Small makers of sauces, creams and gels fill jars and bottles by hand, and the weights wander. They need a bench-top piston filling machine: a hopper of product above, a repeatable dose out of a nozzle below, started by foot or running continuously. One operator holds the containers. Filling rooms are wet and often have no safe mains socket, so the machine must run on shop air alone. It is washed daily.

The maker is a sheet-metal and machining shop building 300 a year. It has no moulds, castings or press tools of its own, and one fitter builds each machine.

| Need | Target or limit |
|---|---|
| Dose | 30 to 240 ml, set by hand to within 1 ml |
| Repeatability | ±1% by weight |
| Rate | 10 fills a minute at 240 ml |
| Stiffest product | needs 0.3 MPa to move it, with air at its lowest |
| Air supply | 0.4 to 0.6 MPa, through 8 mm tube |
| Product and wash water | up to 80 °C |
| Hopper | at least 20 litres |
| Hopper joint | ISO 2852 clamp, 50.5 mm face, to suit spare hoppers |
| Containers | up to 200 mm tall, neck opening from 25 mm |
| Nozzle | no drip between fills |
| Washing | hopper and dosing chamber come off without tools |
| Safety | no moving part within reach of fingers |
| Length and height, without pedal | 1,150 mm and 850 mm |
| Strip of bench under the feet | 300 mm deep |
| Pedal | reaches the floor from a 900 mm bench |
| Empty mass | 35 kg |

**Design reasoning**

## What the paste and the air ask for

The hard case is the lowest air pressure with the stiffest paste: 0.3 MPa of paste pressure from 0.4 MPa of air. The strength case is the opposite, 0.6 MPa of air against a blocked nozzle. Dose is bore area times stroke, so bore, stroke, force and machine length are settled together.

## Bore, stroke and the length of the bench

A bought 50 mm air cylinder with a 20 mm rod pulls on 1,649 mm², which gives 660 N at 0.4 MPa and 990 N at 0.6 MPa.

| Choice | At the brief's limits | Result |
|---|---|---|
| 32 mm product bore | 240 ml needs 298 mm of stroke; drive and yoke travel each grow 93 mm, so about 1,210 mm long | too long |
| 50 mm product bore | 660 / 1,963 = 0.34 MPa before any friction | too little in hand |
| **41 mm product bore** | 660 / 1,320 = 0.50 MPa; 205 mm of stroke | chosen |
| Drive in line behind the product cylinder | 265 hopper and valve + 237 cylinder + 274 stop zone + 313 drive + 38 mounts + 61 wheel = 1,188 mm | too long |
| **Drive beside the product cylinder** | 1,026 mm | chosen |
| Two check valves | a lump of product can hold one open | rejected |
| **Turned rotary valve** | driven both ways | chosen |
| Open nozzle | about 0.5 m of hose holds some 140 ml that can run on | rejected |
| **Poppet at the nozzle's mouth** | shuts at the outlet itself | chosen |

A blocked nozzle puts 990 / 1,320 = 0.75 MPa in the paste. The 1.7 mm tube wall then sees 0.75 × 41 / (2 × 1.725) = 9 MPa; 304 yields at about 205 MPa. The hose holds the same pressure beside the operator, so before release one rated for at least 0.75 MPa at 80 °C must be chosen, with clips to suit; as it may be stiffer, check that it still follows the nozzle to every height.

## Paying for the side-by-side drive

The rods lie 86 mm apart, joined by a 37 mm thick aluminium yoke. At 400 N of working load it carries 34 Nm, and 85 Nm against a blocked nozzle. A 32 mm steel collar spreads this from the drive rod's narrow shoulder. A bronze bush 36 mm long runs on a hardened guide rod. The drive rod's own bearing still sees a side load and is a wearing part. That load must be worked out before release; if it is over the cylinder maker's limit, the yoke needs a stiffer guide.

## Setting the dose

A carriage with a limit valve stops the forward stroke. A 16 mm screw of 6 mm lead moves it, so one turn is 6 × 1.32 = 7.9 ml. Its lead angle is about 8°, close to the friction angle, so a ratchet lever also locks the carriage. The guard carries a scale in 25 ml steps.

The lock lever's stud runs in a 7 mm slot in the guard. ISO 13857 asks for 20 mm behind such a slot, but a plain yoke would pass 13 mm below it, so a channel 7 mm deep in the yoke's top makes up the 20 mm. Even the full 85 Nm gives only 27 MPa there, against a yield of about 240 MPa. The end mount is 135 mm wide and leaves 4 mm to the guard on each side; at 102 mm it would leave gaps of 22 and 19 mm.

## A valve that works hot and cold

The rotor is 55.85 mm in a 56 mm bore. In acetal it would outgrow the steel body by 93 × 10⁻⁶ × 56 × 60 = 0.31 mm at 80 °C and seize. In the body's own 304, even 60 K warmer than the body, it takes up 0.06 of the 0.11 mm left after hard chroming. The chrome guards against galling.

A 25 × 50 mm air cylinder turns it 90° through a 35.4 mm crank. Its weakest pull is 412 mm² × 0.4 MPa × 25 mm = 4.1 Nm, against an estimated 3 Nm needed.

The valve sits over two studs bolted steel to steel on the deck. Thumb screws enter grooves in the studs, so valve and hopper stay down when the cylinder's clamp is opened. The acetal pedestal holds up valve and hopper, but takes none of the studs' bolt load.

A grid welded into the hopper keeps fingers off the turning rotor. Its 28 mm holes lie 131 mm above the rotor, where ISO 13857 asks for 120 mm; the bare neck would let a finger in only 50 mm above it. Spare hoppers need the same grid.

## Shutting at the mouth

The poppet seats with 2 mm of the air cylinder's 5 mm stroke in hand, so length errors of up to 2 mm cannot hold it open. At 0.4 MPa it is pulled shut with 94 N. Paste at 0.50 MPa pushes back with 137 mm² × 0.50 = 68 N. It opens by 3 mm, which leaves 3.3 mm at its rim, too narrow for a finger; a 10 mm stroke would leave 8.3 mm beside the hand that holds the container. Length errors can widen this gap, so the fitter checks that it stays under 4 mm. The paste leaves through a ring 2.1 mm wide, where coarse bits can lodge, so the buyer must say how coarse the products are.

## Pieces, materials and how they are made

At 300 a year everything is cut, folded, spun or turned from stock.

| Pieces | Material | Process and what it asks |
|---|---|---|
| Base, walls, brace, lugs, bracket | 304 sheet, 1.9 mm | laser, fold; TIG welded, except the bracket, which is screwed on; holes clear of bends |
| Panel | aluminium 5052 | laser, paint |
| Hopper cone, lid | 304 sheet | spun; corner radii, centre hole |
| Hopper drum, rim, grid | 304 sheet | rolled or laser cut, welded |
| Valve body | 304 | milled, bored; flat faces for butt welds |
| Ferrules, cap, barbs | 304 | turned; all but the cap welded on |
| Rotor, spindle, cover | 304 | turned, milled; rotor hard chromed |
| Crank | 304, 9.5 mm | laser, ream, broach |
| Product cylinder | 304 tube | turned seat, honed bore |
| Piston | PTFE | turned |
| Pedestal, rotor bush | acetal | milled; turned |
| Mounts, yoke, striker, carriage, nozzle holder and cap, spacer | aluminium 6061 | milled, anodised; aligned bores in one set-up |
| Guide rods | hardened shafting | cut, ends tapped |
| Drive collar | C45, zinc plated | turned |
| Lead screw; its nut and bushes | 304; brass | turned |
| Yoke bush | phosphor bronze | turned |
| Piston rod, post, arm, cross clamp, pivot pin, pedestal studs | 304 bar | turned, drilled |
| Post socket | 304 | milled |
| Nozzle body, tip, poppet, stem, union nut | 304 | turned; seat lapped |
| Guard | acrylic, 3 mm | laser, engrave, hot bend |

Bought: air cylinders and valves, regulator, gauge, throttles, pedal, clamps, silicone seals, hose, levers, handwheel and fasteners.

## Building it

1. Weld the base, then fit controls, regulator and main valve.
2. Build mounts, drive, guide rods, screw, carriage, yoke and piston as one unit and bolt it to the deck. Slotted deck holes take up the drive's length.
3. Slide the product cylinder over the piston.
4. Fit valve cylinder, studs and pedestal, then the assembled valve, its thumb screws, clamp, clamp lever, fork pin and blank cap.
5. Fit guard, lock lever and handwheel.
6. Fit the nozzle stand, nozzle and hose.
7. Clamp on the hopper, connect the tubes, test for leaks and weigh doses.

## Checking against the brief

| Target | Verdict |
|---|---|
| 30 to 240 ml | met: at least 259 ml, even if both limit valves trip at first touch; 30 ml takes 23 mm of stroke, and the carriage can be set right up to the yoke |
| Set to 1 ml | to be tested: 0.6 mm of lost motion is already 0.8 ml, and the scale has 25 ml steps, so the dose must be set by weighing |
| ±1% | to be tested; small doses leave paste standing in the cylinder, so prime at full stroke and check by weight |
| 10 fills a minute | to be tested; a 3 s fill means 0.96 m/s through the narrowest passage, 83 mm² at the open poppet; test with the coarsest product too |
| 0.3 MPa paste | to be tested: 0.50 MPa before friction; a hot piston that rubs may cost 215 N (estimate), leaving 0.34; on the draw only the atmosphere's 0.1 MPa pushes the paste in, so what that shorter, wider way needs must be measured before release |
| 0.4 to 0.6 MPa air, 8 mm tube | 8 mm tube met, with no electrics; 0.4 MPa to be tested, as the 3 Nm the rotor needs is an estimate; above 4.1 Nm it takes a larger valve cylinder |
| 80 °C | to be tested: the piston keeps only about 0.02 mm of nominal play, which the bore's tolerance can use up, so a smaller piston diameter must be worked out first |
| Hopper 20 litres | met: about 24 to the brim |
| ISO 2852, 50.5 mm | met: valve and hopper ferrules have that face |
| Containers | met: 282 mm, for containers of 200, under the open poppet with the cross clamp fully on its post; the tip is 21 mm across, for necks from 25 |
| No drip | to be tested on each machine |
| Washing | met for hopper and cylinder, held by wing nuts, thumb screws, a lever and a clip pin; hose clips, valve cover and nozzle need tools, and the piston is washed on its rod; below its grid the hopper can only be brushed through the neck and the grid's holes |
| Fingers | **missed**: the crank and fork behind the valve are bare; with the hopper off a finger can reach the turning rotor through the valve's neck, with the blank cap off through the drain, and with the product cylinder off the piston runs bare into the front mount's hole |
| Length, height | met: 1,026 of 1,150 mm and 737 of 850 mm |
| Bench strip | met: 240 of 300 mm |
| Pedal | met: about 1.8 m of free tube for a drop of 0.96 m; a pull knob selects continuous running |
| 35 kg | met by estimate, about 30 kg; weigh the first machine |

The crank needs guarding before the machine is released or the safety target claimed; its guard must come off by hand for washing, and cut the air as it does. Taking off the hopper, the blank cap or the product cylinder must cut the air too. Until then, hands stay clear. Air is always vented before washing, guarded or not. The model has none of these changes yet: it still shows the bare crank, has none of the air cuts, and also lacks the rated hose and its clips.

design.py (build123d, millimetres) builds the pieces and their assembly, and ends with product, the parts list, where each made piece names the folder of its shop programs. Its other words: bodies: what moves as one, the first standing still; joins: how the copies of a body hold; joints: a tree, each at 0 in the pose drawn; after: joints that move first; holds_by: the pair that keeps a setting, or hand, or load; loose: taken away before the rest moves; stops: copies that meet at the end of a range; loops: pins that close a linkage; couples: gears, screws, belts and cables; followers: pushed along until they touch; cables: drawn only; order: each copy with the way it comes from, and how far; show: about six seconds of the product at work; comes_out: pulls right out; along: threaded on before the wire is fixed; slings: cloth or cord fast to two bodies; carries: the load of its use; yearly: how many are made in a year; spec: the ratings, loads, sizes and flows of such a product; turn: leaves its place by turning. Part 1 of 3:

FILE: design.py
"""Pneumatic piston filler for pastes, 25 to 250 ml a stroke, with hopper, rotary valve and shut-off nozzle."""
from math import cos, pi, radians, sin, sqrt, tan

from build123d import *


# ---- Stock and threads
SHEET, HOPPER_SHEET, LID_SHEET, PANEL_SHEET, BEND_R = 1.9, 1.21, 0.91, 0.76, 2
BAR, BAR_HOLE = 25.4 * 7 / 16, 11.3  # bright bar for guides, post and arm
PITCH = {3: 0.5, 4: 0.7, 5: 0.8, 6: 1, 8: 1.25}
FINE = 1.5  # pitch of the fine threads
CLEAR = {3: 3.4, 4: 4.5, 5: 5.5, 6: 6.6, 8: 9, 16: 16.5}
SINK = {4: (8, 4), 5: (9.5, 5), 6: (11, 6.5), 16: (35, 25)}  # counterbores: diameter, depth

# ---- Base
LENGTH, WIDTH, HEIGHT, FOOT = 820, 240, 130, 3
DECK = FOOT + HEIGHT
RETURN = 20  # flange under each long wall
PANEL_X, PANEL_SIZE, CONTROL_Z = 564, (402, 91), 68
SELECTOR_X, BUTTON_X, GAUGE_X = 535, 610, 718
SELECTOR_D, BUTTON_D, GAUGE_D, GAUGE_PCD = 16, 22, 42, 53
REGULATOR, REGULATOR_NECK, INLET_Z = (794, 42), 30, 101
G14 = (13.16, 1.337)  # G1/4 pipe thread
GROMMET_HOLE = 11
GROMMETS = [(307, 29), (305, 57), (150, 226), (639, 50), (480, 226), (764, 190)]
PEDAL_GROMMET = (133, 56)
MAIN_VALVE, MAIN_VALVE_SCREWS = (540, 70), (-75, 75)  # inside the rear wall

# ---- Axes
AXIS_Y, AXIS_H = 92, 75  # product cylinder, above the deck
AXIS_Z = DECK + AXIS_H
SCREW_Y, DRIVE_Y, GUIDE_STEP = 138, 178, 29
SCREW_H = AXIS_H - GUIDE_STEP
GUIDES = [(SCREW_Y, SCREW_H + s * GUIDE_STEP) for s in (1, -1)]

# ---- Mounts and drive
MOUNT_T, MOUNT_H, MOUNT_SPAN, END_SPAN, MOUNT_INSET = 19, 108, (56, 212), (68, 203), 16  # the end mount fills the guard's end
FRONT_X, MIDDLE_X, END_X = 123, 455, 784
MIDDLE_FACE, END_FACE = MIDDLE_X + MOUNT_T, END_X + MOUNT_T
CLAMP_Y, SLIT = 63, 1.6
DRIVE_LENGTH, DRIVE_STROKE, DRIVE_SQUARE, DRIVE_BOLTS, DRIVE_BOSS = MIDDLE_X - FRONT_X - MOUNT_T, 220, 62, 48, 38
DRIVE_PORTS = (14, DRIVE_LENGTH - 14)
DRIVE_ROD, DRIVE_SHOULDER = 20, MIDDLE_X + 25 + DRIVE_STROKE  # the rod's shoulder stands 25 out when it is in
COLLAR_D, COLLAR_SOCKET = 32, 8
DRIVE_SCREWS = [(DRIVE_Y + a * DRIVE_BOLTS / 2, AXIS_H + b * DRIVE_BOLTS / 2) for a in (-1, 1) for b in (-1, 1)]
YOKE_X, YOKE_T, YOKE_SPAN, YOKE_H, YOKE_BUSH = 711, 37, (72, 198), (50, 95), 16
YOKE_CHANNEL = (38, 7)  # width, depth; keeps the yoke 20 below the guard's slot
STRIKER_Y, STRIKER_W, STRIKER_SCREW, STRIKER_H = 87, 26, 18, 16
ROD_HOLE, ROD_TAP, GUIDE_TAP, GUIDE_SOCKET, CLOSE_HOLE = 8.5, 13, 14, 4, 11.2

# ---- Dose setting
LEAD_D, LEAD, LEAD_DEPTH, LEAD_FLANK, JOURNAL = 16, 6, 2.5, 15, 10
BUSH_D, BUSH_L, BUSH_FLANGE = 14, 8, (18, 2)
NUT_D, NUT_L, NUT_MINOR, NUT_MAJOR, BACKLASH, NUT_SHOULDER = 22, 24, 12, 16.4, 0.3, (17.5, 4)
CARRIAGE_X, CARRIAGE_T, CARRIAGE_W, CARRIAGE_H = 548, 32, 32, (4, 104)
LIMIT, LIMIT_SCREWS, PLUNGER_DROP, PLUNGER_OUT = (31, 16, 32), (-8, 8), 2, 4.5
HOME_Y, BRACKET_SCREW = 156, 15  # home limit valve behind the guide
LEAD_START, LEAD_END = MIDDLE_FACE + 0.5, END_X - BUSH_FLANGE[1] - 0.1
LEAD_L, LEAD_COLLAR, LEAD_RELIEF = LEAD_END - LEAD_START, 4, 10
WHEEL_X, WHEEL_HUB, WHEEL_FLAT = END_FACE + BUSH_FLANGE[1] + 0.2, 20, 3.5
WHEEL_SEAT = (WHEEL_X - LEAD_START, WHEEL_X - LEAD_START + WHEEL_HUB)  # the nut tightens on the shaft, not on the hub
STROKE = YOKE_X - CARRIAGE_X - CARRIAGE_T  # as set; the carriage lengthens it
MORE = CARRIAGE_X - MIDDLE_FACE
GUARD_T, GUARD_R, GUARD_SPAN, GUARD_GAP, GUARD_TAB, GUARD_SLOT = 3, 4, (61, 210), 8, 76, 7
GUARD_SCREWS = (MIDDLE_X + MOUNT_T / 2, END_X + MOUNT_T / 2)

# ---- Product cylinder
TUBE_D, BORE, TUBE_X = 44.45, 41, 121
TUBE_SEAT, TUBE_SEAT_L, TUBE_HOLE = 44.2, 40, 44.8  # the end is turned true for the clamp; the rest is as drawn, +-0.2
PISTON_L, PISTON_RINGS, PISTON_ROD, THRUST_WASHER = 30, (8, 22), 12.7, (10.5, 30, 2.5)
SPIGOT_D, SPIGOT_RING_Z, SPIGOT_GROOVE = 10, 4, (13, 2.4)
PISTON_X = TUBE_X + 2 + STROKE + MORE
TICK_ML, TICKS, TICK_SIZE = 25, 10, (0.3, 8, 0.3)
TICK_X = [YOKE_X - CARRIAGE_T / 2 - n * TICK_ML * 1000 / (pi * BORE**2 / 4) for n in range(1, TICKS + 1)]

# ---- Rotary valve, for paste and wash water up to 80 C
VALVE_X, VALVE_SQUARE, VALVE_DEPTH, VALVE_CORNER, VALVE_WALL = 22, 80, 72, 10, 12
ROTOR_D, ROTOR_PLAY, PORT_D, PORT_PAST, OUTLET_D, OUTLET_OFFSET, SLOT_FLOOR = 56, 0.15, 22, 8, 15, 27, 14
ROTOR_CHROME = 0.02  # a side; leaves 0.11 of the play
FLOOR, BACK = VALVE_WALL - VALVE_DEPTH / 2, VALVE_DEPTH / 2
COVER_D, COVER_T, COVER_SPIGOT, COVER_PCD, HUB_D, HUB_END = 79, 10, 12, 67, 28, 32
LINER_D, LINER_Z, LINER_L = 22, 2, 28
ROTOR_ENDS = (FLOOR + 0.1, BACK - COVER_SPIGOT - 0.3)
SEAL_D, SHAFT_D, SHAFT_SQUARE = 21.5, 18, 12
DRIVER_ARMS, DRIVER_W, DRIVER_R, DRIVER_Z, DRIVER_PLAY = (-21, 16), 22, 5, (15, 23.5), 0.1  # unequal arms: the rotor goes on one way only
PEDESTAL, PEDESTAL_STUDS, LOCATOR = (56, 88, AXIS_H - VALVE_SQUARE / 2), [(0, -20), (0, 20)], (13.5, 10)
STUD_D, STUD_HOLE, STUD_THREAD, STUD_FLATS, STUD_GROOVE = 25.4 * 11 / 16, 18, 15, (14, 10), (9, 4)
STUD_HEAD, STUD_TOP = LOCATOR[0] - 0.5, PEDESTAL[2] + LOCATOR[1] - 0.5
THUMB_L, THUMB_RISE, THUMB_SPOT, THUMB_PLAIN = 40, 5, 8, 22  # thumb screws in the valve's left side
CRANK_Y, CRANK_T, CRANK_W, CRANK_HUB, CRANK_EYE = 166, 9.53, 12, 26, 22
CRANK_SEAT = CRANK_Y - AXIS_Y - CRANK_T / 2
FORK, FORK_PIN, FORK_L, FORK_NECK = 20, 10, 40, (18, 14)  # ISO 8140 fork for M10 x 1.25
PIN_D, TAIL_W = 8, 16  # tail of an ISO 6432 cylinder, bore 25
SWING_STROKE, SWING_LENGTH, SWING_SLOPE = 50, 199, radians(45)  # valve cylinder, pin to pin when closed
CRANK_R = SWING_STROKE / sqrt(2)
SWING = Vector(-cos(SWING_SLOPE), 0, sin(SWING_SLOPE))
CRANK_PIN = Vector(VALVE_X, CRANK_Y, AXIS_Z - CRANK_R)
TAIL_PIN = CRANK_PIN - SWING * SWING_LENGTH
DECK_SLOT = (CRANK_PIN.X + (CRANK_PIN.Z - DECK) / tan(SWING_SLOPE) + 2, CRANK_Y, 74, 44)
BRACE, BRACE_TOP, LUG_GAP = (40, WIDTH - 10, 14), FOOT + 2 * SHEET, TAIL_W + 0.4
PIN_GRIP = LUG_GAP + 2 * SHEET + 0.4

# ---- ISO 2852 clamp ferrules: flange, gasket bead circle
SMALL, LARGE = (50.5, 43.5), (64, 56.5)
RIM_T, TAPER, BEAD_R, BEAD_DEPTH, BEAD_FLANK, GASKET = 2.85, tan(radians(20)), 1.2, 1.6, radians(23), 1.5
NECK_D, NECK_BORE, NECK_L, SIDE_D, REDUCER_D, SIDE_REACH = 38, 35, 18, 25, 30, 76
SIDE_L = SIDE_REACH - VALVE_SQUARE / 2
NECK_Z = AXIS_Z + VALVE_SQUARE / 2 + NECK_L

# ---- Hopper
HOPPER_D, CONE_H, CONE_SKIRT, DRUM_H, RIM_D = 312, 158, 14, 241, 326
GRID_RISE, GRID_HOLE, GRID_PITCH = 80, 28, 32
CONE_Z = NECK_Z + GASKET + NECK_L + HOPPER_SHEET
DRUM_Z = CONE_Z + CONE_H + CONE_SKIRT
RIM_Z = DRUM_Z + DRUM_H
LID_RISE = 17
LID_Z = RIM_Z + HOPPER_SHEET + LID_RISE

# ---- Nozzle stand; nozzle heights are measured from the arm
POST, POST_Z, POST_SCREW = (283, 16), (75, 427), (12, 16)
ARM_Z, ARM_OFFSET, ARM_TURN, REACH, ARM_L, CROSS_D, CROSS_ENDS = 332, 23, -6, 195, 263, 22.225, (-15, 38)
HOLDER_W, HOLDER_T, HOLDER_BACK, HOLDER_FRONT, HOLDER_GAP, HOLDER_SCREWS = 44, 16, 32, 18, 0.5, (-16, 16)
NOZZLE_D, NOZZLE_TOP, NOZZLE_END, NOZZLE_INLET, NOZZLE_BORE = 25, HOLDER_T / 2, -82, -32, 17
SPACER_THREAD, SPACER_TOP, FLANGE, FLANGE_T, FLANGE_BOLTS = 16, 58, 36, 10, 25.5
UNION_THREAD, UNION_D, UNION_L, UNION_LIP = 27, 32, 20, 3
TIP_D, TIP_BORE, TIP_END, TIP_SEAT, TIP_FLANGE = 21, 14, -122, 19, 3
NOZZLE_STROKE, NOZZLE_ROD_OUT, SEAT_RESERVE = 5, 4.5, 2  # the poppet seats before the air rod is home, so the air always presses it shut
POPPET_D, POPPET_H, POPPET_SEAT, POPPET_NECK, POPPET_FLATS, POPPET_LIFT = 16, 9, 15.4, (9, 7), 13, NOZZLE_STROKE - SEAT_RESERVE
STEM_D, STEM_HOLE, STEM_THREAD, STEM_TOP, STEM_SEAL_Z, STEM_GROOVE = 25.4 * 5 / 16, 8.2, 7, SPACER_TOP - NOZZLE_ROD_OUT - SEAT_RESERVE, 14, (11.3, 2.7)
STEM_WAIST = (6.5, 68)  # leaves the paste room in the tip
SPACER_TAP, SPANNER_SLOT = 14, (18, 6)
WINDOW, WINDOW_Z, SPACER_SEAM = (16, 6.35), 38, 26
BARB_D, BARB_CREST, BARB_TEETH, BARB_RAMP, BARB_L, BARB_SADDLE = 19.5, 21, (17, 29), 4.5, 38, 5
HOSE_D, HOSE_BORE, HOSE_START, HOSE_CLIPS = 25, 19, 6, (13, 25)

X, Y, Z = Vector(1, 0, 0), Vector(0, 1, 0), Vector(0, 0, 1)
ON = (Align.CENTER, Align.CENTER, Align.MIN)
CUT = Mode.SUBTRACT


# ---- Features
def at(point, z=Z, x=None):
    return Location(Plane(point, x_dir=x, z_dir=z))


def square(size):
    return [(a * size / 2, b * size / 2) for a in (-1, 1) for b in (-1, 1)]


def turn(*outline, mode=Mode.ADD):
    """Revolves an outline of (diameter, z) about Z."""
    with BuildSketch(Plane.XZ) as section:
        Polygon(*[(d / 2, z) for d, z in outline], align=None)
    revolve(section.sketch, Axis.Z, mode=mode)


def boss(spots, way, d, length, mode=Mode.ADD):
    with Locations(*[at(spot, way) for spot in spots]):
        Cylinder(d / 2, length, align=ON, mode=mode)


def drill(spots, way, d, depth):
    boss(spots, way, d, depth, CUT)


def tap(spots, way, size, depth):
    drill(spots, way, size, depth)
    drill(spots, way, size - PITCH[size], depth + 1.6 * PITCH[size])


def counterbore(spots, way, size, depth):
    drill(spots, way, CLEAR[size], depth)
    drill(spots, way, *SINK[size])


def groove(d0, d1, z, width):
    turn((d0, z - width / 2), (d1, z - width / 2), (d1, z + width / 2), (d0, z + width / 2), mode=CUT)


def block(x, y, z, mode=Mode.ADD):
    with Locations((min(x), min(y), min(z))):
        Box(abs(x[1] - x[0]), abs(y[1] - y[0]), abs(z[1] - z[0]), align=Align.MIN, mode=mode)


def hexagon(flats, z, height, mode=Mode.ADD):
    with BuildSketch(Plane.XY.offset(z)) as outline:
        RegularPolygon(flats / 2, 6, major_radius=False)
    extrude(outline.sketch, height, mode=mode)


def fold(plane, corners, t, r, length):
    """Bent sheet whose middle runs through the corners."""
    with BuildSketch(plane) as section:
        with BuildLine():
            FilletPolyline(*corners, radius=r + t / 2)
            offset(amount=t / 2, side=Side.LEFT)
        make_face()
        with BuildLine():
            FilletPolyline(*corners, radius=r + t / 2)
            offset(amount=t / 2, side=Side.RIGHT)
        make_face()
    extrude(section.sketch, length)


def spin(mandrel, radius, t):
    """Sheet laid over a mandrel of (r, z)."""
    with BuildSketch(Plane.XZ) as section:
        with BuildLine():
            FilletPolyline(*mandrel, radius=radius)
            offset(amount=t, side=Side.RIGHT)
        make_face()
    revolve(section.sketch, Axis.Z)


def helical_groove(d0, d1, width, z, turns):
    """Trapezoidal groove, open at diameter d0, that is width wide on its floor d1."""
    mouth = width + abs(d0 - d1) * tan(radians(LEAD_FLANK))
    corners = [(d0 / 2, 0, -mouth / 2), (d1 / 2, 0, -width / 2), (d1 / 2, 0, width / 2), (d0 / 2, 0, mouth / 2)]
    one = Solid.sweep(Face(Wire.make_polygon(corners)), Wire([Edge.make_helix(LEAD, LEAD, d0 / 2)]), is_frenet=True)
    return [Pos(0, 0, z + n * LEAD) * one for n in range(turns)]


# ---- Base
def foot_spots(span):
    return [span[0] + MOUNT_INSET, span[1] - MOUNT_INSET]


MOUNT_SCREWS = [(x + MOUNT_T / 2, y) for x, span in ((FRONT_X, MOUNT_SPAN), (MIDDLE_X, MOUNT_SPAN), (END_X, END_SPAN)) for y in foot_spots(span)]
GAUGE_SCREWS = [(GAUGE_PCD / 2 * sin(radians(a)), GAUGE_PCD / 2 * cos(radians(a))) for a in (0, 120, 240)]
CONTROL_HOLES = [(SELECTOR_X, 0, SELECTOR_D + 0.5), (BUTTON_X, 0, BUTTON_D + 0.5), (GAUGE_X, 0, GAUGE_D + 1), *[(GAUGE_X + u, v, CLEAR[3]) for u, v in GAUGE_SCREWS]]


def make_base():
    front, back, low, high = SHEET / 2, WIDTH - SHEET / 2, FOOT + SHEET / 2, DECK - SHEET / 2
    with BuildPart() as p:
        fold(Plane.YZ, [(RETURN, low), (front, low), (front, high), (back, high), (back, low), (WIDTH - RETURN, low)], SHEET, BEND_R, LENGTH)
        with BuildSketch(Plane.XY.offset(DECK)):
            with Locations(*MOUNT_SCREWS):  # take up the drive cylinder's length
                SlotCenterToCenter(2, CLEAR[8])
            for spots, d in ((GROMMETS, GROMMET_HOLE), ([POST], BAR_HOLE + 0.2), ([REGULATOR], REGULATOR_NECK + 1),
                             ([(VALVE_X + u, AXIS_Y + v) for u, v in PEDESTAL_STUDS], CLEAR[8])):
                with Locations(*spots):
                    Circle(d / 2)
            with Locations(DECK_SLOT[:2]):  # for the valve cylinder
                RectangleRounded(*DECK_SLOT[2:], 12)
        extrude(amount=-SHEET, mode=CUT)
        for x, rise, d in CONTROL_HOLES:
            drill([(x, 0, CONTROL_Z + rise)], Y, d, SHEET)
        drill([(POST[0] + POST_SCREW[0], 0, POST_Z[0] + POST_SCREW[1])], Y, CLEAR[6], SHEET)
        drill([(MAIN_VALVE[0] + u, WIDTH, MAIN_VALVE[1]) for u in MAIN_VALVE_SCREWS], -Y, CLEAR[5], SHEET)
    return p.part


def make_end_wall(holes=()):
    with BuildPart() as p:
        with BuildSketch():
            RectangleRounded(WIDTH - 2 * SHEET, HEIGHT - 2 * SHEET, BEND_R + 0.2)
            for y, z, d in holes:
                with Locations((y - WIDTH / 2, z - FOOT - HEIGHT / 2)):
                    Circle(d / 2, mode=CUT)
        extrude(amount=SHEET)
    return p.part


def make_inlet_wall():
    return make_end_wall([(REGULATOR[1], INLET_Z, 17), (*PEDAL_GROMMET, GROMMET_HOLE)])


def make_panel():
    with BuildPart() as p:
        with BuildSketch():
            RectangleRounded(*PANEL_SIZE, 1)
            for x, rise, d in CONTROL_HOLES:
                with Locations((x - PANEL_X, rise)):
                    Circle(d / 2, mode=CUT)
        extrude(amount=PANEL_SHEET)
    return p.part


def make_brace():  # carries the valve cylinder's tail
    width, length, height = BRACE
    side = width / 2 - SHEET / 2
    with BuildPart() as p:
        fold(Plane.XZ.offset(-length / 2), [(-side, height), (-side, SHEET / 2), (side, SHEET / 2), (side, height)], SHEET, BEND_R, length)
    return p.part


def make_lug():
    rise, width = TAIL_PIN.Z - BRACE_TOP, 28
    with BuildPart() as p:
        fold(Plane.YZ.offset(-width / 2), [(SHEET / 2, rise + 12), (SHEET / 2, SHEET / 2), (20, SHEET / 2)], SHEET, BEND_R, width)
        chamfer(p.edges().filter_by(Axis.Y).group_by(Axis.Z)[-1], 7)
        drill([(0, 0, rise)], Y, PIN_D + 0.3, SHEET)
    return p.part


# ---- Mounts: x runs to the back, y up from the deck, z along the machine
def mount_plate(span):
    with BuildSketch() as outline:
        with Locations((span[0], 0)):
            Rectangle(span[1] - span[0], MOUNT_H, align=Align.MIN)
        chamfer(outline.vertices().group_by(Axis.Y)[-1], 1)
    extrude(outline.sketch, MOUNT_T)
    tap([(y, 0, MOUNT_T / 2) for y in foot_spots(span)], Y, 8, 16)


def make_front_mount():
    with BuildPart() as p:
        mount_plate(MOUNT_SPAN)
        drill([(AXIS_Y, AXIS_H)], Z, TUBE_HOLE, MOUNT_T)
        counterbore(DRIVE_SCREWS, Z, 6, MOUNT_T)
    return p.part


def make_middle_mount():
    with BuildPart() as p:
        mount_plate(MOUNT_SPAN)
        drill([(AXIS_Y, AXIS_H)], Z, TUBE_SEAT + 0.05, MOUNT_T)
        drill([(DRIVE_Y, AXIS_H)], Z, DRIVE_BOSS + 0.5, MOUNT_T)
        counterbore(GUIDES, Z, 6, MOUNT_T)
        drill([(*s, MOUNT_T) for s in GUIDES], -Z, CLOSE_HOLE, GUIDE_SOCKET)
        drill([(SCREW_Y, SCREW_H)], Z, BUSH_D, MOUNT_T)
        drill([(SCREW_Y, SCREW_H, MOUNT_T)], -Z, BUSH_FLANGE[0] + 1, BUSH_FLANGE[1])
        counterbore([(*s, MOUNT_T) for s in DRIVE_SCREWS], -Z, 6, MOUNT_T)
        # the lever draws this slit shut on the product cylinder
        block((MOUNT_SPAN[0], AXIS_Y), (AXIS_H - SLIT / 2, AXIS_H + SLIT / 2), (0, MOUNT_T), CUT)
        tap([(CLAMP_Y, MOUNT_H, MOUNT_T / 2)], -Y, 6, 48)
        drill([(CLAMP_Y, MOUNT_H, MOUNT_T / 2)], -Y, CLEAR[6], MOUNT_H - AXIS_H)
        tap([(SCREW_Y, MOUNT_H, MOUNT_T / 2)], -Y, 5, 11)
    return p.part


BRACKET_Y = HOME_Y + LIMIT[1] / 2


def make_end_mount():
    with BuildPart() as p:
        mount_plate(END_SPAN)
        drill([(SCREW_Y, SCREW_H)], Z, BUSH_D, MOUNT_T)
        counterbore([(*s, MOUNT_T) for s in GUIDES], -Z, 6, MOUNT_T)
        drill(GUIDES, Z, CLOSE_HOLE, GUIDE_SOCKET)
        tap([(BRACKET_Y + BRACKET_SCREW, AXIS_H + v) for v in LIMIT_SCREWS], Z, 4, 10)
        tap([(SCREW_Y, MOUNT_H, MOUNT_T / 2)], -Y, 5, 11)
    return p.part

def make_yoke():
    with BuildPart() as p:
        with BuildSketch() as outline:
            with Locations((YOKE_SPAN[0], YOKE_H[0])):
                Rectangle(YOKE_SPAN[1] - YOKE_SPAN[0], YOKE_H[1] - YOKE_H[0], align=Align.MIN)
            chamfer(outline.vertices(), 1)
            with Locations((SCREW_Y, SCREW_H)):
                Circle(LEAD_D / 2 + 4, mode=CUT)
        extrude(amount=YOKE_T)
        drill([(AXIS_Y, AXIS_H)], Z, ROD_HOLE, YOKE_T)
        drill(GUIDES[:1], Z, YOKE_BUSH, YOKE_T)
        counterbore([(DRIVE_Y, AXIS_H, YOKE_T)], -Z, 16, YOKE_T)
        tap([(STRIKER_Y, YOKE_H[0], STRIKER_SCREW)], Y, 6, 12)
        width, depth = YOKE_CHANNEL
        block((SCREW_Y - width / 2, SCREW_Y + width / 2), (YOKE_H[1] - depth, YOKE_H[1]), (0, YOKE_T), CUT)
    return p.part


def make_collar():  # spreads the yoke's moment from the drive rod's narrow shoulder
    length, socket = YOKE_X - DRIVE_SHOULDER, DRIVE_ROD + 0.05
    with BuildPart() as p:
        turn((CLEAR[16], 0), (socket, 0), (socket, 0.5 - COLLAR_SOCKET), (socket + 1, -COLLAR_SOCKET), (COLLAR_D - 2, -COLLAR_SOCKET), (COLLAR_D, 1 - COLLAR_SOCKET),
             (COLLAR_D, length), (CLEAR[16], length))
    return p.part


def make_striker():
    nose, step, end = 10, STRIKER_SCREW - 7, STRIKER_SCREW + 7
    with BuildPart() as p:
        with BuildSketch() as outline:
            Polygon((0, 0), (0, -nose), (step, -nose), (step, -STRIKER_H), (end, -STRIKER_H), (end, 0), align=None)
            fillet(outline.vertices().sort_by_distance((step, -nose))[0], 5.5)
        extrude(amount=STRIKER_W)
        drill([(STRIKER_SCREW, 0, STRIKER_W / 2)], -Y, CLEAR[6], STRIKER_H)
    return p.part

def make_carriage():
    front, back, arm = SCREW_Y - CARRIAGE_W / 2, SCREW_Y + CARRIAGE_W / 2, AXIS_Y + LIMIT[1] / 2
    low, high = SCREW_H - LIMIT[2] / 2, SCREW_H + LIMIT[2] / 2
    with BuildPart() as p:
        with BuildSketch() as outline:
            Polygon((front, CARRIAGE_H[0]), (back, CARRIAGE_H[0]), (back, CARRIAGE_H[1]), (front, CARRIAGE_H[1]), (front, high), (arm, high), (arm, low), (front, low), align=None)
            fillet([v for v in outline.vertices() if v.X == front and low <= v.Y <= high], 8)
        extrude(amount=CARRIAGE_T)
        drill(GUIDES, Z, BAR_HOLE, CARRIAGE_T)
        drill([(SCREW_Y, SCREW_H)], Z, NUT_SHOULDER[0], CARRIAGE_T)
        drill([(SCREW_Y, SCREW_H)], Z, NUT_D, CARRIAGE_T - NUT_SHOULDER[1])  # the shoulder takes the yoke's blow
        tap([(arm, SCREW_H + v, CARRIAGE_T / 2) for v in LIMIT_SCREWS], X, 4, 11)
        drill([(SCREW_Y, CARRIAGE_H[1], CARRIAGE_T / 2)], -Y, 6, CARRIAGE_H[1] - AXIS_H)  # M6 for the lock lever
        drill([(back, SCREW_H, CARRIAGE_T / 2)], -X, 5, CARRIAGE_W / 2)  # M5 for the nut's set screw
    return p.part


HOME_X = YOKE_X + YOKE_T + CARRIAGE_T / 2


def make_bracket():  # for the home limit valve
    with BuildPart() as p:
        fold(Plane.XY.offset(-LIMIT[2] / 2), [(HOME_X - END_X - 10, SHEET / 2), (-SHEET / 2, SHEET / 2), (-SHEET / 2, BRACKET_SCREW + 8)], SHEET, BEND_R, LIMIT[2])
        with BuildSketch(Plane.XZ):  # slots to set the valve to the end of the stroke
            with Locations(*[(HOME_X - END_X, v) for v in LIMIT_SCREWS]):
                SlotCenterToCenter(5, CLEAR[4])
        extrude(amount=-SHEET, mode=CUT)
        drill([(0, BRACKET_SCREW, v) for v in LIMIT_SCREWS], -X, CLEAR[4], SHEET)
    return p.part


def make_guard():  # the gap above the deck passes the dose valve's tubes, but no finger
    front, back, top, low = GUARD_SPAN[0] + GUARD_T / 2, GUARD_SPAN[1] - GUARD_T / 2, GUARD_T / 2, GUARD_GAP - MOUNT_H
    start, ends = MIDDLE_FACE + 1, (MIDDLE_FACE + CARRIAGE_T / 2, YOKE_X - CARRIAGE_T / 2)
    with BuildPart() as p:
        fold(Plane.YZ.offset(MIDDLE_X), [(front, low), (front, top), (back, top), (back, low)], GUARD_T, GUARD_R, END_FACE - MIDDLE_X)
        for s in (-1, 1):  # only a tab lies on the middle mount
            block((MIDDLE_X, start), (SCREW_Y + s * GUARD_TAB / 2, SCREW_Y + s * WIDTH), (-MOUNT_H, GUARD_T), CUT)
        with BuildSketch():
            with Locations((sum(ends) / 2, SCREW_Y)):
                SlotCenterToCenter(ends[1] - ends[0], GUARD_SLOT)
            with Locations(*[(x, SCREW_Y) for x in GUARD_SCREWS]):
                Circle(3.5)  # play for the acrylic to grow
        extrude(amount=GUARD_T, mode=CUT)
        with Locations(*[(x, SCREW_Y - GUARD_SLOT - TICK_SIZE[1] / 2, GUARD_T - TICK_SIZE[2]) for x in TICK_X]):
            Box(*TICK_SIZE, align=ON, mode=CUT)
    return p.part


# ---- Rods, screw and piston
def make_guide_rod():  # hard, chromed shafting; also carries the dose stop's thrust from the end mount to the middle mount
    length = END_X - MIDDLE_FACE + 2 * GUIDE_SOCKET
    with BuildPart() as p:
        Cylinder(BAR / 2, length, align=ON)
        chamfer(p.edges().filter_by(GeomType.CIRCLE), 0.5)
        tap([(0, 0, length)], -Z, 6, GUIDE_TAP)
        tap([(0, 0)], Z, 6, GUIDE_TAP)
    return p.part


def sleeve(bore, d, length, flange=None):
    """A bush with a lead-in at its far end; the flange lies below z = 0."""
    with BuildPart() as p:
        turn((bore, 0), (d, 0), (d, length - 0.5), (d - 1, length), (bore, length))
        if flange:
            turn((bore, 0), (flange[0], 0), (flange[0], -flange[1]), (bore, -flange[1]))
    return p.part


def make_screw_bush():
    return sleeve(JOURNAL, BUSH_D + 0.04, BUSH_L, BUSH_FLANGE)


def make_yoke_bush():
    return sleeve(CLOSE_HOLE, YOKE_BUSH + 0.04, YOKE_T - 1)


LEAD_ROOT = LEAD / 2 - LEAD_DEPTH * tan(radians(LEAD_FLANK))  # width of the thread's floor
NUT_ROOT = LEAD / 2 - (NUT_MAJOR - LEAD_D + LEAD_DEPTH) * tan(radians(LEAD_FLANK)) + BACKLASH
NUT_X = CARRIAGE_X + CARRIAGE_T - NUT_SHOULDER[1] - NUT_L
NUT_PHASE = (LEAD_START - NUT_X + LEAD / 2) % LEAD


def make_lead_screw(thread=True):
    (seat, end), journal, root = WHEEL_SEAT, JOURNAL - 0.06, LEAD_D - 2 * LEAD_DEPTH
    threaded = LEAD_L - LEAD_COLLAR - LEAD_RELIEF
    with BuildPart() as p:
        turn((0, -12), (journal - 1, -12), (journal, -11.5), (journal, 0), (root, 0), (LEAD_D, LEAD_DEPTH), (LEAD_D, threaded), (root - 0.4, threaded), (0, threaded))
        if thread:
            add(helical_groove(LEAD_D + 1, root, LEAD_ROOT, -LEAD, int(threaded / LEAD) + 3), mode=CUT)
        turn((0, threaded), (root - 0.4, threaded), (root - 0.4, LEAD_L - LEAD_COLLAR), (LEAD_D, LEAD_L - LEAD_COLLAR), (LEAD_D, LEAD_L), (journal, LEAD_L),
             (journal, end - 0.5), (journal - 1, end), (6, end), (6, end + 9.3), (4.6, end + 10), (0, end + 10))
        groove(4.6, 7, end + 1, 2)
        block((WHEEL_FLAT, JOURNAL), (-JOURNAL, JOURNAL), (seat, end), CUT)
    return p.part


def make_lead_nut(thread=True):
    with BuildPart() as p:
        add(sleeve(NUT_MINOR, NUT_D + 0.05, NUT_L))
        if thread:
            add(helical_groove(NUT_MINOR - 1, NUT_MAJOR, NUT_ROOT, NUT_PHASE - 2 * LEAD, NUT_L // LEAD + 3), mode=CUT)
    return p.part


def make_cylinder_tube():
    length = MIDDLE_FACE - TUBE_X
    with BuildPart() as p:
        turn((BORE, 0), (TUBE_D, 0), (TUBE_D, length - TUBE_SEAT_L - 0.5), (TUBE_SEAT, length - TUBE_SEAT_L), (TUBE_SEAT, length),
             (BORE + 1.5, length), (BORE, length - 2.5))  # lead-in for the piston's rings
    return p.part


def make_piston():
    with BuildPart() as p:
        Cylinder((BORE - 0.3) / 2, PISTON_L, align=ON)
        chamfer(p.edges().filter_by(GeomType.CIRCLE), 1)
        for z in PISTON_RINGS:
            groove(34.9, BORE, z, 4.6)  # O-ring 35 x 3.5
        drill([(0, 0)], Z, SPIGOT_D, PISTON_L)
        groove(SPIGOT_D, SPIGOT_GROOVE[0], SPIGOT_RING_Z, SPIGOT_GROOVE[1])  # O-ring 10 x 1.8
    return p.part


def stud(z, way, size, length):
    """A threaded end with its relief and chamfer."""
    root, relief = size - 1.4 * PITCH[size], max(2 * PITCH[size], 2)
    turn(*[(d, z + way * s) for d, s in ((0, 0), (root, 0), (root, relief), (size, relief), (size, length - (size - root) / 2), (root, length), (0, length))])


def make_piston_rod():  # the piston's screw tightens on the spigot
    length, spigot, shoulder = YOKE_X - PISTON_X, SPIGOT_D - 0.06, PISTON_L + THRUST_WASHER[2]
    with BuildPart() as p:
        turn((0, 0), (spigot - 0.8, 0), (spigot, 1), (spigot, shoulder), (PISTON_ROD, shoulder), (PISTON_ROD, length),
             (8, length), (8, length + YOKE_T + 11.1), (6.2, length + YOKE_T + 12), (0, length + YOKE_T + 12))
        tap([(0, 0)], Z, 6, ROD_TAP)
    return p.part


# ---- Ferrules: the flange's face lies at z = 0
def ferrule(size, d, bore, length, mouth=None):
    flange, bead = size
    inside = [(bore, 8), (mouth, 0)] if mouth else [(bore, 0)]
    apex = BEAD_DEPTH - BEAD_R + BEAD_R / sin(BEAD_FLANK)
    half = apex * tan(BEAD_FLANK)
    with BuildPart() as p:
        turn((flange, 0), (flange, RIM_T), (d, RIM_T + (flange - d) / 2 * TAPER), (d, length), (bore, length), *inside)
        with BuildSketch(Plane.XZ) as section:
            Polygon((bead / 2 - half, 0), (bead / 2 + half, 0), (bead / 2, apex), align=None)
            fillet(section.vertices().sort_by(Axis.Y)[-1], BEAD_R)
        revolve(axis=Axis.Z, mode=CUT)
    return p.part


def make_neck_ferrule():
    return ferrule(SMALL, NECK_D, NECK_BORE, NECK_L)


def make_side_ferrule():
    return ferrule(SMALL, SIDE_D, PORT_D, SIDE_L)


def make_reducer_ferrule():
    return ferrule(LARGE, REDUCER_D, PORT_D, SIDE_L, BORE)


def make_cylinder_ferrule():
    return ferrule(LARGE, TUBE_D, BORE, TUBE_X - VALVE_X - SIDE_REACH - GASKET)


def make_blank_cap():  # shuts the drain: with the crank unpinned and turned a quarter back, the hopper empties here
    return ferrule(SMALL, NECK_D, 0, 6.5)


# ---- Valve: x points up, y toward the product cylinder, z along the rotor to the back
COVER_SCREWS = square(COVER_PCD / sqrt(2))


def make_valve_body():  # ferrules and barb are butt-welded on its faces
    half = VALVE_SQUARE / 2
    with BuildPart() as p:
        with BuildSketch(Plane.XY.offset(-BACK)) as outline:
            Rectangle(VALVE_SQUARE, VALVE_SQUARE)
            chamfer(outline.vertices(), VALVE_CORNER)
        extrude(amount=VALVE_DEPTH)
        turn((0, FLOOR), (ROTOR_D, FLOOR), (ROTOR_D, BACK - 1), (ROTOR_D + 2, BACK), (0, BACK), mode=CUT)
        for way in (X, Y, -Y):
            drill([way * half], -way, PORT_D, half - 10)
        drill([(0, OUTLET_OFFSET, -BACK)], Z, OUTLET_D, VALVE_WALL + 0.5)
        tap([(*s, BACK) for s in COVER_SCREWS], -Z, 5, 12.5)
        # it sits over the pedestal's studs, and an M5 thumb screw in the groove of each holds it down
        drill([(-half, u, v) for u, v in PEDESTAL_STUDS], X, *LOCATOR)
        for d, depth in ((THUMB_SPOT, VALVE_CORNER), (CLEAR[5], THUMB_PLAIN), (5, half)):
            drill([(THUMB_RISE - half, u - half, v) for u, v in PEDESTAL_STUDS], Y, d, depth)
    return p.part


def driver(z0, z1, play=0, mode=Mode.ADD):
    """The spindle's head, or its pocket in the rotor."""
    with BuildSketch(Plane.XY.offset(z0)) as outline:
        with Locations((sum(DRIVER_ARMS) / 2, 0)):
            RectangleRounded(DRIVER_ARMS[1] - DRIVER_ARMS[0] + 2 * play, DRIVER_W + 2 * play, DRIVER_R + play)
    extrude(outline.sketch, z1 - z0, mode=mode)


def make_rotor():  # of the body's steel, so both grow alike; hard chromed against galling; floats, so the paste presses it onto the shut port
    front, back = ROTOR_ENDS
    with BuildPart() as p:
        boss([(0, 0, front)], Z, ROTOR_D - ROTOR_PLAY, back - front)
        chamfer(p.edges().filter_by(GeomType.CIRCLE), 0.5)
        # L passage: as drawn it joins hopper and cylinder; a quarter turn brings the slot to the outlet
        for way in (X, Y):
            drill([way * -PORT_PAST], way, PORT_D, ROTOR_D)
        block((SLOT_FLOOR, ROTOR_D), (-OUTLET_D / 2, OUTLET_D / 2), (front, 0), CUT)
        driver(DRIVER_Z[0] - 0.2, back, DRIVER_PLAY, CUT)
    return p.part


SHAFT_END = CRANK_SEAT + CRANK_T - 0.5


def make_spindle():  # the crank goes on in line with the head's long arm
    shaft, shoulder = SHAFT_D - 0.08, BACK + LINER_Z - 0.1
    with BuildPart() as p:
        driver(*DRIVER_Z)
        turn((0, DRIVER_Z[1]), (SEAL_D, DRIVER_Z[1]), (SEAL_D, shoulder - 1.6), (SEAL_D - 1.2, shoulder), (shaft, shoulder), (shaft, CRANK_SEAT), (0, CRANK_SEAT))
        with BuildSketch(Plane.XY.offset(CRANK_SEAT)) as outline:
            Rectangle(SHAFT_SQUARE - 0.05, SHAFT_SQUARE - 0.05)
            chamfer(outline.vertices(), 0.5)
        extrude(amount=SHAFT_END - CRANK_SEAT)
        tap([(0, 0, SHAFT_END)], -Z, 6, ROD_TAP)
    return p.part


def make_liner():  # the spindle's bearing, on the dry side of its seal; its bore closes to size when pressed
    return sleeve(SHAFT_D + 0.08, LINER_D + 0.08, LINER_L)


COVER_RING_Z, SHAFT_RING_Z, SHAFT_GROOVE = -6, -7, (25.7, 3.3)


def make_valve_cover():  # its screws are sunk, since the crank sweeps over them
    spigot, lip = ROTOR_D - 0.08, LINER_Z + LINER_L
    with BuildPart() as p:
        turn((LINER_D + 1, -COVER_SPIGOT), (spigot - 2, -COVER_SPIGOT), (spigot, 1 - COVER_SPIGOT), (spigot, 0), (COVER_D, 0), (COVER_D, COVER_T - 0.3), (COVER_D - 0.6, COVER_T),
             (HUB_D, COVER_T), (HUB_D, HUB_END - 0.5), (HUB_D - 1, HUB_END), (SHAFT_D + 1, HUB_END), (SHAFT_D + 1, lip), (LINER_D, lip), (LINER_D, 1 - COVER_SPIGOT))
        groove(52, ROTOR_D, COVER_RING_Z, 3.4)  # O-ring 52 x 2.5
        groove(SEAL_D, SHAFT_GROOVE[0], SHAFT_RING_Z, SHAFT_GROOVE[1])  # O-ring 21 x 2.5
        counterbore([(*s, COVER_T) for s in COVER_SCREWS], -Z, 5, COVER_T)
    return p.part


def make_crank(broached=True):  # its square is broached to H9; waisted to clear the fork's throat
    with BuildPart() as p:
        with BuildSketch() as outline:
            Circle(CRANK_HUB / 2)
            Rectangle(CRANK_R, CRANK_W, align=(Align.MAX, Align.CENTER))
            with Locations((-CRANK_R, 0)):
                Circle(CRANK_EYE / 2)
            fillet([v for v in outline.vertices() if abs(abs(v.Y) - CRANK_W / 2) < 0.01], 3)
            with Locations((-CRANK_R, 0)):
                Circle(FORK_PIN / 2, mode=CUT)
            Circle(SHAFT_SQUARE / 2 - 0.1, mode=CUT)
            if broached:
                Rectangle(SHAFT_SQUARE, SHAFT_SQUARE, mode=CUT)
        extrude(amount=CRANK_T)
    return p.part


def make_pivot_pin():
    d = PIN_D - 0.05
    with BuildPart() as p:
        turn((0, -2.5), (10, -2.5), (11, -2), (11, 0), (d, 0), (d, PIN_GRIP + 2.3), (d - 1, PIN_GRIP + 2.8), (0, PIN_GRIP + 2.8))
        groove(6, PIN_D, PIN_GRIP + 0.4, 0.8)  # DIN 6799 clip 6
    return p.part


def make_pedestal():
    width, length, height = PEDESTAL
    with BuildPart() as p:
        with BuildSketch():
            with Locations((0, length / 2 - BACK)):
                RectangleRounded(width, length, 1.5)
        extrude(amount=height)
        drill(PEDESTAL_STUDS, Z, STUD_HOLE, height)
    return p.part


def make_pedestal_stud():  # its shoulder is bolted straight on the deck, so no nut loads the plastic
    height, (flats, length) = PEDESTAL[2], STUD_FLATS
    with BuildPart() as p:
        turn((0, -STUD_THREAD), (6.2, -STUD_THREAD), (8, 0.9 - STUD_THREAD), (8, 0), (STUD_D, 0), (STUD_D, height - 2), (STUD_D - 2, height - 1),
             (STUD_HEAD, height - 1), (STUD_HEAD, STUD_TOP - 0.5), (STUD_HEAD - 1, STUD_TOP), (0, STUD_TOP))
        groove(STUD_GROOVE[0], STUD_D, height + THUMB_RISE, STUD_GROOVE[1])
        for s in (-1, 1):  # spanner flats
            block((s * flats / 2, s * STUD_D), (-STUD_D, STUD_D), (height - length, height), CUT)
    return p.part


def make_barb(foot=0):  # for 19 mm hose; a clip sits behind each tooth
    inner, outer = BARB_TEETH
    with BuildPart() as p:
        turn((OUTLET_D, -foot), (BARB_D, -foot), (BARB_D, inner), (BARB_CREST, inner), (BARB_CREST, inner + 0.5), (BARB_D, inner + BARB_RAMP),
             (BARB_D, outer), (BARB_CREST, outer), (BARB_CREST, outer + 1), (OUTLET_D + 2.5, BARB_L), (OUTLET_D, BARB_L))
    return p.part


def make_nozzle_barb():  # coped to the nozzle's body
    with BuildPart() as p:
        add(make_barb(BARB_SADDLE))
        drill([(-BARB_D, 0, -NOZZLE_D / 2)], X, NOZZLE_D, 2 * BARB_D)
    return p.part


# ---- Hopper
CONE = [(NECK_BORE / 2, 0), (NECK_D / 2 + 2, 0), (HOPPER_D / 2 - HOPPER_SHEET, CONE_H), (HOPPER_D / 2 - HOPPER_SHEET, CONE_H + CONE_SKIRT)]
CONE_RADII = (3, 25)
LID = [(CLEAR[5] / 2, 0), (24, 0), (122, 4), (139, LID_RISE), (RIM_D / 2 + 2.5, LID_RISE), (RIM_D / 2 + 2.5, LID_RISE + 4)]
LID_RADII = (40, 25, 6, 2)


def make_cone():
    with BuildPart() as p:
        spin(CONE, CONE_RADII, HOPPER_SHEET)
    return p.part


def make_grid():  # keeps fingers at least 120 mm from the rotor
    (low, _), (high, rise) = CONE[1:3]
    with BuildPart() as p:
        with BuildSketch():
            Circle(low + (high - low) * GRID_RISE / rise - 0.02)
            Circle(GRID_HOLE / 2, mode=CUT)
            for n in (1, 2):
                with PolarLocations(n * GRID_PITCH, 6 * n):
                    Circle(GRID_HOLE / 2, mode=CUT)
        extrude(amount=SHEET)
    return p.part


def make_drum():
    with BuildPart() as p:
        with BuildSketch():
            Circle(HOPPER_D / 2)
            Circle(HOPPER_D / 2 - HOPPER_SHEET, mode=CUT)
        extrude(amount=DRUM_H)
    return p.part


def make_rim():
    with BuildPart() as p:
        with BuildSketch():
            Circle(RIM_D / 2)
            Circle(HOPPER_D / 2 - HOPPER_SHEET, mode=CUT)
        extrude(amount=HOPPER_SHEET)
    return p.part


def make_lid():  # lies crown down, as it is spun
    with BuildPart() as p:
        spin(LID, LID_RADII, LID_SHEET)
    return p.part

# ---- Nozzle stand
def make_post_socket():
    offset_x, rise = POST_SCREW
    front = SHEET - POST[1]
    with BuildPart() as p:
        block((-10, offset_x + 10), (front, -front), (0, 2 * rise))
        drill([(0, 0)], Z, CLOSE_HOLE, 2 * rise)
        block((0, offset_x + 10), (-SLIT / 2, SLIT / 2), (0, 2 * rise), CUT)
        drill([(offset_x, front, rise)], Y, 6, -2 * front)  # M6 in the rear jaw
        drill([(offset_x, front, rise)], Y, CLEAR[6], -front)
    return p.part


def make_post():
    with BuildPart() as p:
        Cylinder(BAR / 2, POST_Z[1] - POST_Z[0], align=ON)
        chamfer(p.edges().filter_by(GeomType.CIRCLE), 0.8)
    return p.part


def make_arm():
    with BuildPart() as p:
        turn((0, 0), (BAR, 0), (BAR, ARM_L - 0.8), (BAR - 1.6, ARM_L), (0, ARM_L))
        stud(0, -1, 8, 11)
    return p.part


def make_cross_clamp():
    with BuildPart() as p:
        boss([(0, 0, CROSS_ENDS[0])], Z, CROSS_D, CROSS_ENDS[1] - CROSS_ENDS[0])
        chamfer(p.edges().filter_by(GeomType.CIRCLE), 1)
        drill([(0, -CROSS_D, 0)], Y, BAR_HOLE, 2 * CROSS_D)
        drill([(-CROSS_D, 0, ARM_OFFSET)], X, BAR_HOLE, 2 * CROSS_D)
        drill([(0, 0, CROSS_ENDS[0])], Z, 6, -CROSS_ENDS[0])  # M6 at each end
        drill([(0, 0, ARM_OFFSET)], Z, 6, CROSS_ENDS[1] - ARM_OFFSET)
    return p.part


def holder_half(depth):
    with BuildSketch(Plane.XY.offset(-HOLDER_T / 2)) as outline:
        with Locations((0, HOLDER_GAP)):
            Rectangle(HOLDER_W, depth - HOLDER_GAP, align=(Align.CENTER, Align.MIN))
        chamfer(outline.vertices().group_by(Axis.Y)[-1], 1)
        Circle(NOZZLE_D / 2, mode=CUT)
    extrude(outline.sketch, HOLDER_T)


def make_holder():
    with BuildPart() as p:
        holder_half(HOLDER_BACK)
        tap([(u, HOLDER_GAP) for u in HOLDER_SCREWS], Y, 4, 12)
        tap([(0, HOLDER_BACK)], -Y, 8, 13)
    return p.part


def make_holder_cap():
    with BuildPart() as p:
        holder_half(HOLDER_FRONT)
        counterbore([(u, HOLDER_FRONT) for u in HOLDER_SCREWS], -Y, 4, HOLDER_FRONT)
    return p.part

# ---- Nozzle
def make_nozzle_body():
    top, end = NOZZLE_TOP + 11, NOZZLE_END
    with BuildPart() as p:
        turn((STEM_HOLE, top), (SPACER_THREAD - 2, top), (SPACER_THREAD, top - 1), (SPACER_THREAD, NOZZLE_TOP), (NOZZLE_D, NOZZLE_TOP), (NOZZLE_D, end + 13),
             (UNION_THREAD, end + 12), (UNION_THREAD, end + 1), (UNION_THREAD - 2, end), (TIP_SEAT + 1, end), (TIP_SEAT, end + 1.5), (TIP_SEAT, end + 10),
             (NOZZLE_BORE, end + 10), (NOZZLE_BORE, NOZZLE_INLET + 10), (STEM_HOLE, NOZZLE_INLET + 12.6))
        groove(SPACER_THREAD - 2, SPACER_THREAD, NOZZLE_TOP + 1.5, 3)
        groove(STEM_D, STEM_GROOVE[0], STEM_SEAL_Z, STEM_GROOVE[1])  # O-ring 7.5 x 2
        drill([(0, 0, NOZZLE_INLET)], -X, OUTLET_D, NOZZLE_D)
    return p.part


TIP_RING_Z = NOZZLE_END + 5


def on_seat(d):
    """A point of the 45 degree cone on which tip and poppet are lapped together."""
    return (d, TIP_END + (POPPET_SEAT - d) / 2)


def make_tip():
    top, under = NOZZLE_END + 9, NOZZLE_END - TIP_FLANGE
    with BuildPart() as p:
        turn((TIP_BORE, top), (TIP_SEAT - 1.1, top), (TIP_SEAT - 0.1, top - 0.5), (TIP_SEAT - 0.1, NOZZLE_END), (NOZZLE_D, NOZZLE_END), (NOZZLE_D, under), (TIP_D, under),
             (TIP_D, TIP_END + 0.5), (TIP_D - 1, TIP_END), on_seat(POPPET_SEAT), on_seat(TIP_BORE))
        groove(16.6, TIP_SEAT, TIP_RING_Z, 2)  # O-ring 16.5 x 1.5
    return p.part


def make_union_nut():  # knurled
    with BuildPart() as p:
        Cylinder(UNION_D / 2, UNION_L, align=ON)
        chamfer(p.edges().filter_by(GeomType.CIRCLE), 1)
        drill([(0, 0)], Z, TIP_D + 0.5, UNION_L)
        drill([(0, 0, UNION_LIP)], Z, UNION_THREAD, UNION_L)
        groove(UNION_THREAD - 1, UNION_THREAD + 0.4, UNION_LIP + 2, 4)
    return p.part


def make_poppet():  # welded on the stem at both ends of its hole
    (neck, rise), end, hole = POPPET_NECK, TIP_END - POPPET_H, STEM_WAIST[0]
    with BuildPart() as p:
        turn((hole, end), (POPPET_D - 2, end), (POPPET_D, end + 1), on_seat(POPPET_D), on_seat(neck), (neck, TIP_END + rise), (hole, TIP_END + rise))
        for s in (-1, 1):
            block((s * POPPET_FLATS / 2, s * POPPET_D), (-POPPET_D, POPPET_D), (end, TIP_END - 3), CUT)
    return p.part


def make_stem():  # its top is tapered to enter the O-ring
    end, waist = TIP_END - POPPET_H, STEM_WAIST[0] - 0.05
    with BuildPart() as p:
        turn((0, end), (waist - 0.6, end), (waist, end + 0.3), (waist, end + STEM_WAIST[1]), (STEM_D, end + STEM_WAIST[1] + 3),
             (STEM_D, STEM_TOP - 2), (STEM_D - 1.1, STEM_TOP), (0, STEM_TOP))
        stud(STEM_TOP, 1, 5, STEM_THREAD)
    return p.part


def make_spacer():
    with BuildPart() as p:
        boss([(0, 0, NOZZLE_TOP)], Z, NOZZLE_D, SPACER_TOP - NOZZLE_TOP)
        with BuildSketch(Plane.XY.offset(SPACER_TOP)) as outline:
            Rectangle(FLANGE, FLANGE)
            chamfer(outline.vertices(), 2.5)
        extrude(amount=-FLANGE_T)
        drill([(0, 0, NOZZLE_TOP)], Z, SPACER_THREAD - FINE, SPACER_TOP)
        drill([(0, 0, NOZZLE_TOP)], Z, SPACER_THREAD, SPACER_TAP)
        drill([(*s, SPACER_TOP) for s in square(FLANGE_BOLTS)], -Z, CLEAR[5], FLANGE_T)
        groove(NOZZLE_D - 0.8, NOZZLE_D, SPACER_SEAM, 0.8)
        with BuildSketch(Plane.XY.offset(SPACER_TOP)):  # a spanner holds the air rod here while the stem is screwed in
            with Locations((0, FLANGE / 2)):
                SlotCenterToCenter(FLANGE, SPANNER_SLOT[0], rotation=90)
        extrude(amount=-SPANNER_SLOT[1], mode=CUT)
        with BuildSketch(Plane.XZ):  # window to see a leak at the stem
            with Locations((0, WINDOW_Z)):
                SlotOverall(*WINDOW, rotation=90)
        extrude(amount=NOZZLE_D, mode=CUT)
    return p.part


# ---- Standard parts
def make_cap_screw(size, length):  # ISO 4762
    head, key = {4: (7, 3), 5: (8.5, 4), 6: (10, 5), 8: (13, 6)}[size]
    with BuildPart() as p:
        turn((0, -length), (size - 1, -length), (size, 0.5 - length), (size, 0), (head, 0), (head, 0.9 * size), (head - 0.2 * size, size), (0, size))
        hexagon(key, 0.45 * size, size, CUT)
    return p.part


def make_button_screw(size, length):  # ISO 7380
    head, high, key = {3: (5.7, 1.65, 2), 5: (9.5, 2.75, 3), 6: (10.5, 3.3, 4)}[size]
    with BuildPart() as p:
        turn((0, -length), (size - 0.8, -length), (size, 0.4 - length), (size, 0), (head, 0), (head, 0.15 * high), (0.8 * head, 0.65 * high), (0.48 * head, high), (0, high))
        hexagon(key, 0.4 * high, high, CUT)
    return p.part


def make_hex_bolt():  # ISO 4017 M6 x 12
    with BuildPart() as p:
        turn((0, -12), (5, -12), (6, -11.5), (6, 0), (0, 0))
        hexagon(10, 0, 4)
    return p.part


def make_set_screw(size, length):  # ISO 4026
    with BuildPart() as p:
        turn((0, -length), (size - 1.2, -length), (size, 0.6 - length), (size, 0), (0, 0))
        hexagon(size / 2, -2.3, 2.3, CUT)
    return p.part


def make_thumb_screw():  # M5, with the knurled head of DIN 464 and the dog point of ISO 4753
    with BuildPart() as p:
        turn((0, -THUMB_L), (3.5, -THUMB_L), (3.5, 2.5 - THUMB_L), (5, 3 - THUMB_L), (5, 0), (10, 0), (10, 7.5), (20, 7.5), (20, 11), (19, 11.5), (0, 11.5))
    return p.part


def make_nut(size, flats, height, collar=0):
    with BuildPart() as p:
        hexagon(flats, 0, height)
        if collar:
            Cylinder(0.46 * flats, height + collar, align=ON)
        drill([(0, 0)], Z, size, height + collar)
    return p.part


def make_dome_nut():  # DIN 1587 M6
    with BuildPart() as p:
        hexagon(10, 0, 4.8)
        turn((0, 4.8), (9.5, 4.8), (9.5, 7.2), (8.2, 9.6), (4.8, 11.4), (0, 12))
        drill([(0, 0)], Z, 6, 8)
    return p.part


def make_washer(bore, d, t):
    with BuildPart() as p:
        turn((bore, 0), (d, 0), (d, t), (bore, t))
    return p.part


def make_e_clip():  # DIN 6799, 6
    with BuildPart() as p:
        add(make_washer(6, 12, 0.7))
        block((0, 6), (-2.6, 2.6), (0, 0.7), CUT)
    return p.part


def make_o_ring(bore, cord):
    with BuildPart() as p:
        Torus((bore + cord) / 2, cord / 2)
    return p.part


def make_foot():
    with BuildPart() as p:
        turn((0, 0), (14, 0), (11.8, -FOOT), (0, -FOOT))
    return p.part


def make_grommet():
    with BuildPart() as p:
        turn((8.5, 1.5), (13, 1.5), (15, 0), (GROMMET_HOLE, 0), (GROMMET_HOLE, -SHEET), (13, -SHEET), (11, -SHEET - 1.5), (8.5, -SHEET - 1.5))
    return p.part


def make_gasket(size, bore):  # ISO 2852, drawn unsqueezed
    with BuildPart() as p:
        turn((bore, -0.9), (size[0], -0.9), (size[0], 0.9), (bore, 0.9))
        with Locations(*[(0, 0, s * (GASKET / 2 + BEAD_DEPTH - BEAD_R)) for s in (-1, 1)]):
            Torus(size[1] / 2, BEAD_R - 0.07)
    return p.part
